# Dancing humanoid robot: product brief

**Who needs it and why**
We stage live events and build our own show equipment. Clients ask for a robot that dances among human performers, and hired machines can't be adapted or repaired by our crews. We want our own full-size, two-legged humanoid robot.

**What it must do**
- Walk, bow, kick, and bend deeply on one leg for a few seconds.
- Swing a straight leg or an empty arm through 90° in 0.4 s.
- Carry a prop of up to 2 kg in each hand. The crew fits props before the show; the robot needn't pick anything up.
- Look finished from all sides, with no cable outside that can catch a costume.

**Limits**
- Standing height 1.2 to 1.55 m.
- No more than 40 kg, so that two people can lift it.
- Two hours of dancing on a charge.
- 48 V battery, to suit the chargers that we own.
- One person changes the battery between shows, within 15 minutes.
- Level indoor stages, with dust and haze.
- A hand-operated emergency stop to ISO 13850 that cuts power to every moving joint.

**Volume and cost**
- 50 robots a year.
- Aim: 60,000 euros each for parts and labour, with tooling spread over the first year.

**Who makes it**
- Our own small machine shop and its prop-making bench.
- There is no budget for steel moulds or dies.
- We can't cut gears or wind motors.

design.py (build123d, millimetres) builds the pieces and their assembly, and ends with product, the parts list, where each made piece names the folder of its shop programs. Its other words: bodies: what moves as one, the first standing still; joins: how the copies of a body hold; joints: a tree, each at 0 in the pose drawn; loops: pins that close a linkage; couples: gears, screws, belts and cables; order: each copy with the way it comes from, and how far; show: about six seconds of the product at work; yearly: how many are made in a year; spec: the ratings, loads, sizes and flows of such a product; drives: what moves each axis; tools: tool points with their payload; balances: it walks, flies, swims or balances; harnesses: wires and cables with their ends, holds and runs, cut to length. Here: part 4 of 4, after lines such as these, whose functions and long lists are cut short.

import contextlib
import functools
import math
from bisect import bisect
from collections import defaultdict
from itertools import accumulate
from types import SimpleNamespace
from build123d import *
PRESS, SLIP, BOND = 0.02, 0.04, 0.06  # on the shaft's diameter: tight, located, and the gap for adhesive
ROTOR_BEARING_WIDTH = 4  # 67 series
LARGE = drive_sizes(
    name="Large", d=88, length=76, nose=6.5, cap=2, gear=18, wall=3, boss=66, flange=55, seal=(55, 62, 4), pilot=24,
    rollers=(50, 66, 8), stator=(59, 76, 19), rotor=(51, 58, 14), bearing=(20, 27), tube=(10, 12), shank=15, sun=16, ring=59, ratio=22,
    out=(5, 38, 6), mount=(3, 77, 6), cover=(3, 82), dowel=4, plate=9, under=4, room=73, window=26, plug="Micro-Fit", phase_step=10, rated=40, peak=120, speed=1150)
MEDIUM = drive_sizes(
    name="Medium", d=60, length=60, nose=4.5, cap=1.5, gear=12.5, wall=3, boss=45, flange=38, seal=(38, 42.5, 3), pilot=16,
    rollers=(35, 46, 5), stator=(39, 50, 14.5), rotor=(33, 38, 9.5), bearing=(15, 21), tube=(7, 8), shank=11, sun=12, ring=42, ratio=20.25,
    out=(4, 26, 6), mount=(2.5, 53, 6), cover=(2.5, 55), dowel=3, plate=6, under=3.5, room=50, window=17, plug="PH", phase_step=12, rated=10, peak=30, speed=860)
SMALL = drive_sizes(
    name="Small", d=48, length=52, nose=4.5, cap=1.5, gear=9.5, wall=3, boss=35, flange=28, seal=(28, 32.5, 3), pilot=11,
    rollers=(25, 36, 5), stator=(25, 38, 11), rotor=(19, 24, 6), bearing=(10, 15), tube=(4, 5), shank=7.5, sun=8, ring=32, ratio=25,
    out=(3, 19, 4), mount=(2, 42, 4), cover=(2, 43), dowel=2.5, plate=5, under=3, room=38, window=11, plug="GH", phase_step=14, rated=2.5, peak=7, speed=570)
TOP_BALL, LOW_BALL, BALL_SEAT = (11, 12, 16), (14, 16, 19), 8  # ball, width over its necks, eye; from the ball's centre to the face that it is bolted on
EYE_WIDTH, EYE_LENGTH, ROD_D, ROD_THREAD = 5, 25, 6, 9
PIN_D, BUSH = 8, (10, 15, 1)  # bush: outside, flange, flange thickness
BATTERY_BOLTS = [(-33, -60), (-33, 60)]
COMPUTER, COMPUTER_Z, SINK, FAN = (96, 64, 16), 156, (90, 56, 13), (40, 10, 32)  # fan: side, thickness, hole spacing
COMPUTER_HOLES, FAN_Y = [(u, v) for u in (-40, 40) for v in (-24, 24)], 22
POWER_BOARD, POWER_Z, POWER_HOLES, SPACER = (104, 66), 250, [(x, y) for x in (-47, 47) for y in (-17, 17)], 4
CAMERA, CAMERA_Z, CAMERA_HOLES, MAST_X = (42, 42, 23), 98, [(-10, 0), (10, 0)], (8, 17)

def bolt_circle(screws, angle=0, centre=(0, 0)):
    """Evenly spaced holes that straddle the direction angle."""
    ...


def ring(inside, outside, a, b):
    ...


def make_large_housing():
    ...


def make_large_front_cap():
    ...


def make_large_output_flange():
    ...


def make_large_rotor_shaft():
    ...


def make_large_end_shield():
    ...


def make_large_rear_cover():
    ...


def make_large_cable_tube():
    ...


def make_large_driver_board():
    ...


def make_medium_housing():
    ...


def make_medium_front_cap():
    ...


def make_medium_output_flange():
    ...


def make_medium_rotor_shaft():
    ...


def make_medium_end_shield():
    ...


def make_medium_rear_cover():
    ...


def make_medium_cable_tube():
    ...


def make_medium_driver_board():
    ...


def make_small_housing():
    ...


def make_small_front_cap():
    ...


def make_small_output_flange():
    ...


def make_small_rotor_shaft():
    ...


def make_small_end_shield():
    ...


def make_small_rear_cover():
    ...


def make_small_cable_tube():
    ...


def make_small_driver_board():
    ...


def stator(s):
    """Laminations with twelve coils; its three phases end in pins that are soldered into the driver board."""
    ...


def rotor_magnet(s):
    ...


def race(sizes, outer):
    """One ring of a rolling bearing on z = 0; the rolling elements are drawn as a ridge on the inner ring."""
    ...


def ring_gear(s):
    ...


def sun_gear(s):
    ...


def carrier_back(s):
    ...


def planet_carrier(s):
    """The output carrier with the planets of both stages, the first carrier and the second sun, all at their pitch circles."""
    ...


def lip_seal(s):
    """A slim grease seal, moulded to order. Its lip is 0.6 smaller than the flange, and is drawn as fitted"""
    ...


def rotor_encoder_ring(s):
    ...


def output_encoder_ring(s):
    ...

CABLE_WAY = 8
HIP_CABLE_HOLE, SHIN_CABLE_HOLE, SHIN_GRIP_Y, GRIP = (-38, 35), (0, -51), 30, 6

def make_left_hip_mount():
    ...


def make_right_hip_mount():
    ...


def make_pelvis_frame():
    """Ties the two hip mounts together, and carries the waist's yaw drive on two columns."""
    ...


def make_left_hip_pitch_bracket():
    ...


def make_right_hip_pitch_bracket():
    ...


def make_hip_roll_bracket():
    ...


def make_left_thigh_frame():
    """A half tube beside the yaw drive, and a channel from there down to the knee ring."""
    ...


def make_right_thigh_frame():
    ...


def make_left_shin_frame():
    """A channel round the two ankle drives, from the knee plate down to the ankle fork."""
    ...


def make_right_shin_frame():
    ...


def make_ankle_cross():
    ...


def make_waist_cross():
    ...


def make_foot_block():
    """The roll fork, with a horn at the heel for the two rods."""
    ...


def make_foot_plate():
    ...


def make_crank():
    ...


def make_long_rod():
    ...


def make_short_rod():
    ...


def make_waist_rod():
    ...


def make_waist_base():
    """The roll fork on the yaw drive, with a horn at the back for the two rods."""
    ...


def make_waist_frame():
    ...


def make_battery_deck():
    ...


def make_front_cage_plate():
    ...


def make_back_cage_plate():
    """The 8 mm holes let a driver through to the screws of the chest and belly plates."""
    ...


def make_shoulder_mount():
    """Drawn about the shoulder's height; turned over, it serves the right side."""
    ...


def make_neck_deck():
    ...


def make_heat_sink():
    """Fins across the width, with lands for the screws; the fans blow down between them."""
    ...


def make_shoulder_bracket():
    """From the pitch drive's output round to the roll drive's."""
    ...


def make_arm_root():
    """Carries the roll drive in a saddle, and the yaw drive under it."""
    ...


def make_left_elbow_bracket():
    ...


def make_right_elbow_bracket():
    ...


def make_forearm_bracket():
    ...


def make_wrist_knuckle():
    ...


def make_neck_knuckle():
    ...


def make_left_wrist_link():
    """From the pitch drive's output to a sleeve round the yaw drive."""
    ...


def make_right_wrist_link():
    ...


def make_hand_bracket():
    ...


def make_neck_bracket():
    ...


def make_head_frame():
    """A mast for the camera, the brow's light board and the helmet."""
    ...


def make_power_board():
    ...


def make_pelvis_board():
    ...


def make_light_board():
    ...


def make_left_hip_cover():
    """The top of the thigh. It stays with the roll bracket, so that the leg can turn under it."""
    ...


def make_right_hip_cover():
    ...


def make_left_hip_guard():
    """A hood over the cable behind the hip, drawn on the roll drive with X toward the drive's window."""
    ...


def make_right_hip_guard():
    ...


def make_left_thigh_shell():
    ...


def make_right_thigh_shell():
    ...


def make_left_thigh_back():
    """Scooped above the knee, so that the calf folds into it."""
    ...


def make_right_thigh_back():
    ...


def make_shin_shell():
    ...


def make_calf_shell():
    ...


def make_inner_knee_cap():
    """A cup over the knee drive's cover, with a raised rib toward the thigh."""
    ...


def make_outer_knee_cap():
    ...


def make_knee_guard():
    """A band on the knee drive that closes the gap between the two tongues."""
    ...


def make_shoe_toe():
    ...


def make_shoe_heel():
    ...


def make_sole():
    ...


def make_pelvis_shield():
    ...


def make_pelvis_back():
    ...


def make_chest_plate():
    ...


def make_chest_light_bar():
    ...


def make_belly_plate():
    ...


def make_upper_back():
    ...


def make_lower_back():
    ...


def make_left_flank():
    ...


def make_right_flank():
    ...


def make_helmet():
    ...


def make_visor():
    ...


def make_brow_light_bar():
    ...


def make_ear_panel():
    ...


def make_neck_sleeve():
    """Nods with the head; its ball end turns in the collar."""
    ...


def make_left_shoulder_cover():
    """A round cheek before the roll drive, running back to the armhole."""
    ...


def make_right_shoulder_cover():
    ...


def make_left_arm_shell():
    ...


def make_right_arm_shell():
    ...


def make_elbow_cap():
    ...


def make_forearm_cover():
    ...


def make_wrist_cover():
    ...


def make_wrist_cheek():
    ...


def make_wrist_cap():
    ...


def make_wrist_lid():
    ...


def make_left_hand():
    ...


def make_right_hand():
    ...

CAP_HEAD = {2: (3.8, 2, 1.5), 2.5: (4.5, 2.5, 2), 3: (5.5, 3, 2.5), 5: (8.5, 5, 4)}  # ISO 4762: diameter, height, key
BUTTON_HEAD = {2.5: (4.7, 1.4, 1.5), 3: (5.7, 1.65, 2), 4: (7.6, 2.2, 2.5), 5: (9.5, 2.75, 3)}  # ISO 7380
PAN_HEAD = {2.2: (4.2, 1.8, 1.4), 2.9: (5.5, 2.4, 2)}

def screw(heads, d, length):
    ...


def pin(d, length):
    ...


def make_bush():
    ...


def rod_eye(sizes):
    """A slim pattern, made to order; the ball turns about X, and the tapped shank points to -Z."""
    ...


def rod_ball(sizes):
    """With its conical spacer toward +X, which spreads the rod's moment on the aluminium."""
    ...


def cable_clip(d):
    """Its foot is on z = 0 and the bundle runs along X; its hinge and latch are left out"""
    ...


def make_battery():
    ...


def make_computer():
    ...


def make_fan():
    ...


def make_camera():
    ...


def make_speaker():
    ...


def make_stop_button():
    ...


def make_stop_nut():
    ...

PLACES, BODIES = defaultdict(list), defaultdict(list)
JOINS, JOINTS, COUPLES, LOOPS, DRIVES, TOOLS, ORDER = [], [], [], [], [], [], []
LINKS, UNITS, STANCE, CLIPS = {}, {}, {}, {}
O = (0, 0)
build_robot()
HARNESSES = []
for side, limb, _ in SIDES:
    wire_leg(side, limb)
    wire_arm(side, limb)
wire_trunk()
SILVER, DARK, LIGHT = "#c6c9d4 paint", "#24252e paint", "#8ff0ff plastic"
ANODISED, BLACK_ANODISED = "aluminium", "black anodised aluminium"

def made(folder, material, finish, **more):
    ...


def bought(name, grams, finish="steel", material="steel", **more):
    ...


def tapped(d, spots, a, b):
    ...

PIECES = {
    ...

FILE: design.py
    "Left hand": made("left_hand", "resin", DARK),
    "Hand bracket": made("hand_bracket", "aluminium 7075-T6", ANODISED),
    "Right elbow bracket": made("right_elbow_bracket", "aluminium 7075-T6", ANODISED),
    "Right arm shell": made("right_arm_shell", "resin", SILVER),
    "Right wrist link": made("right_wrist_link", "aluminium 7075-T6", ANODISED),
    "Right hand": made("right_hand", "resin", DARK),
    "Pelvis shield": made("pelvis_shield", "resin", SILVER),
    "Pelvis back": made("pelvis_back", "resin", SILVER),
    "Belly plate": made("belly_plate", "ABS", SILVER),
    "Chest plate": made("chest_plate", "ABS", SILVER),
    "Chest light bar": made("chest_light_bar", "resin", LIGHT),
    "Lower back": made("lower_back", "ABS", SILVER),
    "Upper back": made("upper_back", "ABS", SILVER),
    "Left flank": made("left_flank", "ABS", DARK),
    "Right flank": made("right_flank", "ABS", DARK),
    "Left hip cover": made("left_hip_cover", "resin", SILVER),
    "Left thigh back": made("left_thigh_back", "ABS", SILVER),
    "Left thigh shell": made("left_thigh_shell", "ABS", SILVER),
    "Calf shell": made("calf_shell", "ABS", SILVER),
    "Shin shell": made("shin_shell", "ABS", SILVER),
    "Shoe heel": made("shoe_heel", "ABS", DARK),
    "Shoe toe": made("shoe_toe", "ABS", DARK),
    "Inner knee cap": made("inner_knee_cap", "resin", DARK),
    "Outer knee cap": made("outer_knee_cap", "resin", SILVER),
    "Right hip cover": made("right_hip_cover", "resin", SILVER),
    "Left hip guard": made("left_hip_guard", "resin", SILVER),
    "Right hip guard": made("right_hip_guard", "resin", SILVER),
    "Right thigh back": made("right_thigh_back", "ABS", SILVER),
    "Right thigh shell": made("right_thigh_shell", "ABS", SILVER),
    "Helmet": made("helmet", "resin", SILVER),
    "Visor": made("visor", "resin", "#07070c plastic"),
    "Brow light bar": made("brow_light_bar", "resin", LIGHT),
    "Ear panel": made("ear_panel", "resin", DARK),
    "Left shoulder cover": made("left_shoulder_cover", "resin", SILVER),
    "Elbow cap": made("elbow_cap", "resin", DARK),
    "Forearm cover": made("forearm_cover", "resin", SILVER),
    "Wrist cheek": made("wrist_cheek", "resin", SILVER),
    "Wrist cover": made("wrist_cover", "resin", SILVER),
    "Wrist lid": made("wrist_lid", "resin", SILVER),
    "Wrist cap": made("wrist_cap", "resin", DARK),
    "Right shoulder cover": made("right_shoulder_cover", "resin", SILVER),
    "Large rotor bearing outer ring": bought("thin-section ball bearing 6704ZZ 20x27x4", 3.3),
    "Large rotor bearing inner ring": bought("thin-section ball bearing 6704ZZ 20x27x4", 2.6),
    "Large stator": bought("frameless motor 76x19 48 V 6 N m peak", 215, "copper"),
    "Large rotor": bought("frameless motor 76x19 48 V 6 N m peak", 64),
    "Large rotor encoder ring": bought("encoder ring magnet 20x24x1.3", 0.8),
    "Large ring gear": bought("two-stage planetary reducer set 66 mm 22:1 120 N m peak", 88),
    "Large sun gear": bought("two-stage planetary reducer set 66 mm 22:1 120 N m peak", 7),
    "Large planet carrier": bought("two-stage planetary reducer set 66 mm 22:1 120 N m peak", 175, threads=tapped(LARGE.out[0], bolt_circle(LARGE.out), LARGE.carrier_z, carrier_back(LARGE))),
    "Large output bearing outer ring": bought("crossed roller bearing RA5008 50x66x8", 42),
    "Large output bearing inner ring": bought("crossed roller bearing RA5008 50x66x8", 38),
    "Large output encoder ring": bought("encoder ring magnet 12x15x1.3", 0.36),
    "Large lip seal": bought("shaft lip seal 55x62x4", 3, "black rubber", "rubber NBR"),
    "Medium rotor bearing outer ring": bought("thin-section ball bearing 6702ZZ 15x21x4", 2),
    "Medium rotor bearing inner ring": bought("thin-section ball bearing 6702ZZ 15x21x4", 1.6),
    "Medium stator": bought("frameless motor 50x14.5 48 V 1.6 N m peak", 72, "copper"),
    "Medium rotor": bought("frameless motor 50x14.5 48 V 1.6 N m peak", 21),
    "Medium rotor encoder ring": bought("encoder ring magnet 15x19x1.3", 0.6),
    "Medium ring gear": bought("two-stage planetary reducer set 46 mm 20.25:1 30 N m peak", 26),
    "Medium sun gear": bought("two-stage planetary reducer set 46 mm 20.25:1 30 N m peak", 4),
    "Medium planet carrier": bought("two-stage planetary reducer set 46 mm 20.25:1 30 N m peak", 55, threads=tapped(MEDIUM.out[0], bolt_circle(MEDIUM.out), MEDIUM.carrier_z, carrier_back(MEDIUM))),
    "Medium output bearing outer ring": bought("crossed roller bearing RAU3505 35x46x5", 12),
    "Medium output bearing inner ring": bought("crossed roller bearing RAU3505 35x46x5", 11),
    "Medium output encoder ring": bought("encoder ring magnet 8x11x1.3", 0.24),
    "Medium lip seal": bought("shaft lip seal 38x42.5x3", 1, "black rubber", "rubber NBR"),
    "Small rotor bearing outer ring": bought("thin-section ball bearing 6700ZZ 10x15x4", 1.1),
    "Small rotor bearing inner ring": bought("thin-section ball bearing 6700ZZ 10x15x4", 0.9),
    "Small stator": bought("frameless motor 38x11 48 V 0.35 N m peak", 36, "copper"),
    "Small rotor": bought("frameless motor 38x11 48 V 0.35 N m peak", 8),
    "Small rotor encoder ring": bought("encoder ring magnet 10x14x1.3", 0.4),
    "Small ring gear": bought("two-stage planetary reducer set 36 mm 25:1 7 N m peak", 15),
    "Small sun gear": bought("two-stage planetary reducer set 36 mm 25:1 7 N m peak", 2),
    "Small planet carrier": bought("two-stage planetary reducer set 36 mm 25:1 7 N m peak", 24, threads=tapped(SMALL.out[0], bolt_circle(SMALL.out), SMALL.carrier_z, carrier_back(SMALL))),
    "Small output bearing outer ring": bought("crossed roller bearing RAU2505 25x36x5", 9),
    "Small output bearing inner ring": bought("crossed roller bearing RAU2505 25x36x5", 8),
    "Small output encoder ring": bought("encoder ring magnet 5x8x1.3", 0.15),
    "Small lip seal": bought("shaft lip seal 28x32.5x3", 1, "black rubber", "rubber NBR"),
    "Cable bush": bought("slit rubber cable bush 4x8x6", 0.3, "black rubber", "rubber EPDM"),
    "Cable clip 3.8": bought("self-adhesive latching cable clip 3.8 mm", 0.2, "black plastic", "PA6"),
    "Bush": bought("flanged plain bush 8x10x8", 2, "bronze", "phosphor bronze"),
    "Upper rod end": bought("spherical rod end M5", 10, threads=tapped(5, [O], -EYE_LENGTH, ROD_THREAD + 1.5 - EYE_LENGTH)),
    "Upper rod ball": bought("spherical rod end M5", 4),
    "Lower rod end": bought("high-misalignment spherical rod end M5", 11, threads=tapped(5, [O], -EYE_LENGTH, ROD_THREAD + 1.5 - EYE_LENGTH)),
    "Lower rod ball": bought("high-misalignment spherical rod end M5", 9),
    "Spacer 3x4": bought("spacer sleeve 3.2x6x4", 0.1, "white plastic", "PA6"),
    "Cable clip 2.3": bought("self-adhesive latching cable clip 2.3 mm", 0.2, "black plastic", "PA6"),
    "Computer": bought("embedded AI computer 12 V 25 W with radio and CAN", 190, "#202226 paint", "aluminium 6061-T6", threads=tapped(3, COMPUTER_HOLES, 0, COMPUTER[2])),
    "Fan": bought("fan 40x40x10 12 V 1 W", 16, "black plastic", "PBT-GF30"),
    "Speaker": bought("USB speaker with microphone array 5 V 3 W", 55, "black plastic", "ABS"),
    "Cable clip 1.5": bought("self-adhesive latching cable clip 1.5 mm", 0.2, "black plastic", "PA6"),
    "Depth camera": bought("stereo depth camera USB 5 V 2 W", 60, "#202226 paint", "aluminium 6061-T6", threads=tapped(3, CAMERA_HOLES, 0, 5)),
    "Battery": bought("lithium-ion battery pack 13S 48 V 9 Ah with power key, protection board and thermistor", 2500, "#1c1d26 plastic", "PC-ABS V0", threads=tapped(4, BATTERY_BOLTS, 0, 10)),
    "Stop button": bought("emergency stop button 16 mm, break contact, 60 V 1 A", 18, "#c0281e plastic", "PA6", threads=[{"male": True, "d": 16, "pitch": 1, "from": [0, 0, 0], "to": [0, 0, -10]}]),
    "Stop button nut": bought("panel nut M16x1", 3, threads=[{"male": False, "d": 16, "pitch": 1, "from": [0, 0, 0], "to": [0, 0, 3]}]),
    "Large dowel": {"bought": "ISO2338 4x16"},
    "Medium dowel": {"bought": "ISO2338 3x12"},
    "Small dowel": {"bought": "ISO2338 2.5x12"},
    "Pin 8x40": {"bought": "ISO2338 8x40"},
    "Pin 8x70": {"bought": "ISO2338 8x70"},
    "Pin 4x10": {"bought": "ISO2338 4x10"},
    "Insert M3x4": {"bought": "INSERT M3x4"},
    "Button screw M2.5x10": {"bought": "ISO7380 M2.5x10"},
    "Button screw M2.5x8": {"bought": "ISO7380 M2.5x8"},
    "Button screw M3x10": {"bought": "ISO7380 M3x10"},
    "Button screw M3x16": {"bought": "ISO7380 M3x16"},
    "Button screw M3x6": {"bought": "ISO7380 M3x6"},
    "Button screw M3x8": {"bought": "ISO7380 M3x8"},
    "Button screw M4x10": {"bought": "ISO7380 M4x10"},
    "Button screw M4x12": {"bought": "ISO7380 M4x12"},
    "Button screw M4x16": {"bought": "ISO7380 M4x16"},
    "Button screw M5x10": {"bought": "ISO7380 M5x10"},
    "Button screw M5x18": {"bought": "ISO7380 M5x18"},
    "Button screw M5x22": {"bought": "ISO7380 M5x22"},
    "Screw M2.5x20": {"bought": "ISO4762 M2.5x20"},
    "Screw M2.5x25": {"bought": "ISO4762 M2.5x25"},
    "Screw M2x16": {"bought": "ISO4762 M2x16"},
    "Screw M2x5": {"bought": "ISO4762 M2x5"},
    "Screw M2x8": {"bought": "ISO4762 M2x8"},
    "Screw M3x10": {"bought": "ISO4762 M3x10"},
    "Screw M3x12": {"bought": "ISO4762 M3x12"},
    "Screw M5x16": {"bought": "ISO4762 M5x16"},
    "Screw M5x25": {"bought": "ISO4762 M5x25"},
    "Screw M5x30": {"bought": "ISO4762 M5x30"},
    "Tapping screw 2.2x6.5": {"bought": "TAPPING 2.2x6.5"},
    "Tapping screw 2.9x13": {"bought": "TAPPING 2.9x13"},
    "Tapping screw 2.9x19": {"bought": "TAPPING 2.9x19"},
}


def copies(name, piece):
    return [place * piece for place in PLACES[name]]


def dance(seconds, **angles):
    move = {}
    for joint, posed in STANCE.items():
        angle = angles.get(joint.removeprefix("left ").removeprefix("right ").replace(" ", "_"), posed)
        angle = angle[joint.startswith("right")] if isinstance(angle, tuple) else angle
        move[joint] = round((posed if angle is None else angle) - posed, 1)
    return {"move": move, "seconds": seconds}


if __name__ == "__main__":
    assembly = Compound(children=[
        *copies("Large housing", make_large_housing()),  # Large housing
        *copies("Large rotor shaft", make_large_rotor_shaft()),  # Large rotor shaft
        *copies("Large end shield", make_large_end_shield()),  # Large end shield
        *copies("Large output flange", make_large_output_flange()),  # Large output flange
        *copies("Large cable tube", make_large_cable_tube()),  # Large cable tube
        *copies("Large front cap", make_large_front_cap()),  # Large front cap
        *copies("Large driver board", make_large_driver_board()),  # Large driver board
        *copies("Large rear cover", make_large_rear_cover()),  # Large rear cover
        *copies("Medium housing", make_medium_housing()),  # Medium housing
        *copies("Medium rotor shaft", make_medium_rotor_shaft()),  # Medium rotor shaft
        *copies("Medium end shield", make_medium_end_shield()),  # Medium end shield
        *copies("Medium output flange", make_medium_output_flange()),  # Medium output flange
        *copies("Medium cable tube", make_medium_cable_tube()),  # Medium cable tube
        *copies("Medium front cap", make_medium_front_cap()),  # Medium front cap
        *copies("Medium driver board", make_medium_driver_board()),  # Medium driver board
        *copies("Medium rear cover", make_medium_rear_cover()),  # Medium rear cover
        *copies("Small housing", make_small_housing()),  # Small housing
        *copies("Small rotor shaft", make_small_rotor_shaft()),  # Small rotor shaft
        *copies("Small end shield", make_small_end_shield()),  # Small end shield
        *copies("Small output flange", make_small_output_flange()),  # Small output flange
        *copies("Small cable tube", make_small_cable_tube()),  # Small cable tube
        *copies("Small front cap", make_small_front_cap()),  # Small front cap
        *copies("Small driver board", make_small_driver_board()),  # Small driver board
        *copies("Small rear cover", make_small_rear_cover()),  # Small rear cover
        *copies("Pelvis frame", make_pelvis_frame()),  # Pelvis frame
        *copies("Left hip mount", make_left_hip_mount()),  # Left hip mount
        *copies("Left hip pitch bracket", make_left_hip_pitch_bracket()),  # Left hip pitch bracket
        *copies("Hip roll bracket", make_hip_roll_bracket()),  # Hip roll bracket
        *copies("Left thigh frame", make_left_thigh_frame()),  # Left thigh frame
        *copies("Knee guard", make_knee_guard()),  # Knee guard
        *copies("Left shin frame", make_left_shin_frame()),  # Left shin frame
        *copies("Crank", make_crank()),  # Crank
        *copies("Ankle cross", make_ankle_cross()),  # Ankle cross
        *copies("Foot block", make_foot_block()),  # Foot block
        *copies("Foot plate", make_foot_plate()),  # Foot plate
        *copies("Sole", make_sole()),  # Sole
        *copies("Long rod", make_long_rod()),  # Long rod
        *copies("Short rod", make_short_rod()),  # Short rod
        *copies("Right hip mount", make_right_hip_mount()),  # Right hip mount
        *copies("Right hip pitch bracket", make_right_hip_pitch_bracket()),  # Right hip pitch bracket
        *copies("Right thigh frame", make_right_thigh_frame()),  # Right thigh frame
        *copies("Right shin frame", make_right_shin_frame()),  # Right shin frame
        *copies("Pelvis board", make_pelvis_board()),  # Pelvis board
        *copies("Waist base", make_waist_base()),  # Waist base
        *copies("Waist cross", make_waist_cross()),  # Waist cross
        *copies("Waist frame", make_waist_frame()),  # Waist frame
        *copies("Waist rod", make_waist_rod()),  # Waist rod
        *copies("Battery deck", make_battery_deck()),  # Battery deck
        *copies("Back cage plate", make_back_cage_plate()),  # Back cage plate
        *copies("Heat sink", make_heat_sink()),  # Heat sink
        *copies("Front cage plate", make_front_cage_plate()),  # Front cage plate
        *copies("Power board", make_power_board()),  # Power board
        *copies("Light board", make_light_board()),  # Light board
        *copies("Neck deck", make_neck_deck()),  # Neck deck
        *copies("Neck knuckle", make_neck_knuckle()),  # Neck knuckle
        *copies("Neck bracket", make_neck_bracket()),  # Neck bracket
        *copies("Neck sleeve", make_neck_sleeve()),  # Neck sleeve
        *copies("Head frame", make_head_frame()),  # Head frame
        *copies("Shoulder mount", make_shoulder_mount()),  # Shoulder mount
        *copies("Shoulder bracket", make_shoulder_bracket()),  # Shoulder bracket
        *copies("Arm root", make_arm_root()),  # Arm root
        *copies("Left elbow bracket", make_left_elbow_bracket()),  # Left elbow bracket
        *copies("Left arm shell", make_left_arm_shell()),  # Left arm shell
        *copies("Forearm bracket", make_forearm_bracket()),  # Forearm bracket
        *copies("Wrist knuckle", make_wrist_knuckle()),  # Wrist knuckle
        *copies("Left wrist link", make_left_wrist_link()),  # Left wrist link
        *copies("Left hand", make_left_hand()),  # Left hand
        *copies("Hand bracket", make_hand_bracket()),  # Hand bracket
        *copies("Right elbow bracket", make_right_elbow_bracket()),  # Right elbow bracket
        *copies("Right arm shell", make_right_arm_shell()),  # Right arm shell
        *copies("Right wrist link", make_right_wrist_link()),  # Right wrist link
        *copies("Right hand", make_right_hand()),  # Right hand
        *copies("Pelvis shield", make_pelvis_shield()),  # Pelvis shield
        *copies("Pelvis back", make_pelvis_back()),  # Pelvis back
        *copies("Belly plate", make_belly_plate()),  # Belly plate
        *copies("Chest plate", make_chest_plate()),  # Chest plate
        *copies("Chest light bar", make_chest_light_bar()),  # Chest light bar
        *copies("Lower back", make_lower_back()),  # Lower back
        *copies("Upper back", make_upper_back()),  # Upper back
        *copies("Left flank", make_left_flank()),  # Left flank
        *copies("Right flank", make_right_flank()),  # Right flank
        *copies("Left hip cover", make_left_hip_cover()),  # Left hip cover
        *copies("Left thigh back", make_left_thigh_back()),  # Left thigh back
        *copies("Left thigh shell", make_left_thigh_shell()),  # Left thigh shell
        *copies("Calf shell", make_calf_shell()),  # Calf shell
        *copies("Shin shell", make_shin_shell()),  # Shin shell
        *copies("Shoe heel", make_shoe_heel()),  # Shoe heel
        *copies("Shoe toe", make_shoe_toe()),  # Shoe toe
        *copies("Inner knee cap", make_inner_knee_cap()),  # Inner knee cap
        *copies("Outer knee cap", make_outer_knee_cap()),  # Outer knee cap
        *copies("Right hip cover", make_right_hip_cover()),  # Right hip cover
        *copies("Left hip guard", make_left_hip_guard()),  # Left hip guard
        *copies("Right hip guard", make_right_hip_guard()),  # Right hip guard
        *copies("Right thigh back", make_right_thigh_back()),  # Right thigh back
        *copies("Right thigh shell", make_right_thigh_shell()),  # Right thigh shell
        *copies("Helmet", make_helmet()),  # Helmet
        *copies("Visor", make_visor()),  # Visor
        *copies("Brow light bar", make_brow_light_bar()),  # Brow light bar
        *copies("Ear panel", make_ear_panel()),  # Ear panel
        *copies("Left shoulder cover", make_left_shoulder_cover()),  # Left shoulder cover
        *copies("Elbow cap", make_elbow_cap()),  # Elbow cap
        *copies("Forearm cover", make_forearm_cover()),  # Forearm cover
        *copies("Wrist cheek", make_wrist_cheek()),  # Wrist cheek
        *copies("Wrist cover", make_wrist_cover()),  # Wrist cover
        *copies("Wrist lid", make_wrist_lid()),  # Wrist lid
        *copies("Wrist cap", make_wrist_cap()),  # Wrist cap

        *copies("Right shoulder cover", make_right_shoulder_cover()),  # Right shoulder cover
        *copies("Large rotor bearing outer ring", race((*LARGE.bearing, ROTOR_BEARING_WIDTH), True)),  # Large rotor bearing outer ring
        *copies("Large rotor bearing inner ring", race((*LARGE.bearing, ROTOR_BEARING_WIDTH), False)),  # Large rotor bearing inner ring
        *copies("Large stator", stator(LARGE)),  # Large stator
        *copies("Large rotor", rotor_magnet(LARGE)),  # Large rotor
        *copies("Large rotor encoder ring", rotor_encoder_ring(LARGE)),  # Large rotor encoder ring
        *copies("Large ring gear", ring_gear(LARGE)),  # Large ring gear
        *copies("Large sun gear", sun_gear(LARGE)),  # Large sun gear
        *copies("Large planet carrier", planet_carrier(LARGE)),  # Large planet carrier
        *copies("Large output bearing outer ring", race(LARGE.rollers, True)),  # Large output bearing outer ring
        *copies("Large output bearing inner ring", race(LARGE.rollers, False)),  # Large output bearing inner ring
        *copies("Large output encoder ring", output_encoder_ring(LARGE)),  # Large output encoder ring
        *copies("Large lip seal", lip_seal(LARGE)),  # Large lip seal
        *copies("Medium rotor bearing outer ring", race((*MEDIUM.bearing, ROTOR_BEARING_WIDTH), True)),  # Medium rotor bearing outer ring
        *copies("Medium rotor bearing inner ring", race((*MEDIUM.bearing, ROTOR_BEARING_WIDTH), False)),  # Medium rotor bearing inner ring
        *copies("Medium stator", stator(MEDIUM)),  # Medium stator
        *copies("Medium rotor", rotor_magnet(MEDIUM)),  # Medium rotor
        *copies("Medium rotor encoder ring", rotor_encoder_ring(MEDIUM)),  # Medium rotor encoder ring
        *copies("Medium ring gear", ring_gear(MEDIUM)),  # Medium ring gear
        *copies("Medium sun gear", sun_gear(MEDIUM)),  # Medium sun gear
        *copies("Medium planet carrier", planet_carrier(MEDIUM)),  # Medium planet carrier
        *copies("Medium output bearing outer ring", race(MEDIUM.rollers, True)),  # Medium output bearing outer ring
        *copies("Medium output bearing inner ring", race(MEDIUM.rollers, False)),  # Medium output bearing inner ring
        *copies("Medium output encoder ring", output_encoder_ring(MEDIUM)),  # Medium output encoder ring
        *copies("Medium lip seal", lip_seal(MEDIUM)),  # Medium lip seal
        *copies("Small rotor bearing outer ring", race((*SMALL.bearing, ROTOR_BEARING_WIDTH), True)),  # Small rotor bearing outer ring
        *copies("Small rotor bearing inner ring", race((*SMALL.bearing, ROTOR_BEARING_WIDTH), False)),  # Small rotor bearing inner ring
        *copies("Small stator", stator(SMALL)),  # Small stator
        *copies("Small rotor", rotor_magnet(SMALL)),  # Small rotor
        *copies("Small rotor encoder ring", rotor_encoder_ring(SMALL)),  # Small rotor encoder ring
        *copies("Small ring gear", ring_gear(SMALL)),  # Small ring gear
        *copies("Small sun gear", sun_gear(SMALL)),  # Small sun gear
        *copies("Small planet carrier", planet_carrier(SMALL)),  # Small planet carrier
        *copies("Small output bearing outer ring", race(SMALL.rollers, True)),  # Small output bearing outer ring
        *copies("Small output bearing inner ring", race(SMALL.rollers, False)),  # Small output bearing inner ring
        *copies("Small output encoder ring", output_encoder_ring(SMALL)),  # Small output encoder ring
        *copies("Small lip seal", lip_seal(SMALL)),  # Small lip seal
        *copies("Cable bush", ring(3.9, CABLE_WAY + PRESS, 0, GRIP)),  # Cable bush
        *copies("Cable clip 3.8", cable_clip(3.8)),  # Cable clip 3.8
        *copies("Bush", make_bush()),  # Bush
        *copies("Upper rod end", rod_eye(TOP_BALL)),  # Upper rod end
        *copies("Upper rod ball", rod_ball(TOP_BALL)),  # Upper rod ball
        *copies("Lower rod end", rod_eye(LOW_BALL)),  # Lower rod end
        *copies("Lower rod ball", rod_ball(LOW_BALL)),  # Lower rod ball
        *copies("Spacer 3x4", ring(3.2, 6, 0, SPACER)),  # Spacer 3x4
        *copies("Cable clip 2.3", cable_clip(2.3)),  # Cable clip 2.3
        *copies("Computer", make_computer()),  # Computer
        *copies("Fan", make_fan()),  # Fan
        *copies("Speaker", make_speaker()),  # Speaker
        *copies("Cable clip 1.5", cable_clip(1.5)),  # Cable clip 1.5
        *copies("Depth camera", make_camera()),  # Depth camera
        *copies("Battery", make_battery()),  # Battery
        *copies("Stop button", make_stop_button()),  # Stop button
        *copies("Stop button nut", make_stop_nut()),  # Stop button nut
        *copies("Large dowel", pin(LARGE.dowel, 16)),  # Large dowel
        *copies("Medium dowel", pin(MEDIUM.dowel, 12)),  # Medium dowel
        *copies("Small dowel", pin(SMALL.dowel, 12)),  # Small dowel
        *copies("Pin 8x40", pin(PIN_D, 40)),  # Pin 8x40
        *copies("Pin 8x70", pin(PIN_D, 70)),  # Pin 8x70
        *copies("Pin 4x10", pin(4, 10)),  # Pin 4x10
        *copies("Insert M3x4", ring(3, 4, -4, 0)),  # Insert M3x4
        *copies("Button screw M2.5x10", screw(BUTTON_HEAD, 2.5, 10)),  # Button screw M2.5x10
        *copies("Button screw M2.5x8", screw(BUTTON_HEAD, 2.5, 8)),  # Button screw M2.5x8
        *copies("Button screw M3x10", screw(BUTTON_HEAD, 3, 10)),  # Button screw M3x10
        *copies("Button screw M3x16", screw(BUTTON_HEAD, 3, 16)),  # Button screw M3x16
        *copies("Button screw M3x6", screw(BUTTON_HEAD, 3, 6)),  # Button screw M3x6
        *copies("Button screw M3x8", screw(BUTTON_HEAD, 3, 8)),  # Button screw M3x8
        *copies("Button screw M4x10", screw(BUTTON_HEAD, 4, 10)),  # Button screw M4x10
        *copies("Button screw M4x12", screw(BUTTON_HEAD, 4, 12)),  # Button screw M4x12
        *copies("Button screw M4x16", screw(BUTTON_HEAD, 4, 16)),  # Button screw M4x16
        *copies("Button screw M5x10", screw(BUTTON_HEAD, 5, 10)),  # Button screw M5x10
        *copies("Button screw M5x18", screw(BUTTON_HEAD, 5, 18)),  # Button screw M5x18
        *copies("Button screw M5x22", screw(BUTTON_HEAD, 5, 22)),  # Button screw M5x22
        *copies("Screw M2.5x20", screw(CAP_HEAD, 2.5, 20)),  # Screw M2.5x20
        *copies("Screw M2.5x25", screw(CAP_HEAD, 2.5, 25)),  # Screw M2.5x25
        *copies("Screw M2x16", screw(CAP_HEAD, 2, 16)),  # Screw M2x16
        *copies("Screw M2x5", screw(CAP_HEAD, 2, 5)),  # Screw M2x5
        *copies("Screw M2x8", screw(CAP_HEAD, 2, 8)),  # Screw M2x8
        *copies("Screw M3x10", screw(CAP_HEAD, 3, 10)),  # Screw M3x10
        *copies("Screw M3x12", screw(CAP_HEAD, 3, 12)),  # Screw M3x12
        *copies("Screw M5x16", screw(CAP_HEAD, 5, 16)),  # Screw M5x16
        *copies("Screw M5x25", screw(CAP_HEAD, 5, 25)),  # Screw M5x25
        *copies("Screw M5x30", screw(CAP_HEAD, 5, 30)),  # Screw M5x30
        *copies("Tapping screw 2.2x6.5", screw(PAN_HEAD, 2.2, 6.5)),  # Tapping screw 2.2x6.5
        *copies("Tapping screw 2.9x13", screw(PAN_HEAD, 2.9, 13)),  # Tapping screw 2.9x13
        *copies("Tapping screw 2.9x19", screw(PAN_HEAD, 2.9, 19)),  # Tapping screw 2.9x19
    ])

product = {
    "name": "Dancing humanoid robot",
    "yearly": 50,
    "pieces": PIECES,
    "bodies": BODIES,
    "joins": JOINS,
    "joints": JOINTS,
    "couples": COUPLES,
    "loops": LOOPS,
    "drives": DRIVES,
    "tools": TOOLS,
    "harnesses": HARNESSES,
    "balances": True,
    "order": ORDER,
    "show": [
        dance(1.4, waist_yaw=-20, waist_roll=10, waist_pitch=0, neck_yaw=-30, neck_pitch=-8, shoulder_pitch=-10, shoulder_roll=(125, 80), elbow=(-50, -95), wrist_pitch=(-30, 30)),
        dance(1.6, waist_yaw=10, waist_roll=0, waist_pitch=-5, neck_yaw=-15, neck_pitch=0, shoulder_pitch=(20, -45), shoulder_roll=(20, 12), arm_yaw=0, elbow=(-30, -50), forearm_roll=0,
              wrist_pitch=0, wrist_yaw=(0, 20), hip_pitch=(-80, None), hip_roll=(16, None), hip_yaw=(0, None), knee=(100, None), ankle_pitch=(-15, None), ankle_roll=(-10, None)),
        dance(1.4, waist_yaw=25, waist_roll=5, waist_pitch=5, neck_yaw=25, neck_pitch=-10, shoulder_pitch=-20, shoulder_roll=80, arm_yaw=40, elbow=-20, forearm_roll=40,
              wrist_yaw=-30, hip_pitch=(-60, None), hip_roll=(28, None), hip_yaw=(20, None), knee=(15, None), ankle_pitch=(10, None), ankle_roll=(10, None)),
        dance(1.6),
    ],
    "spec": {"grams": 35000, "volts": 48, "run_hours": 2},
}
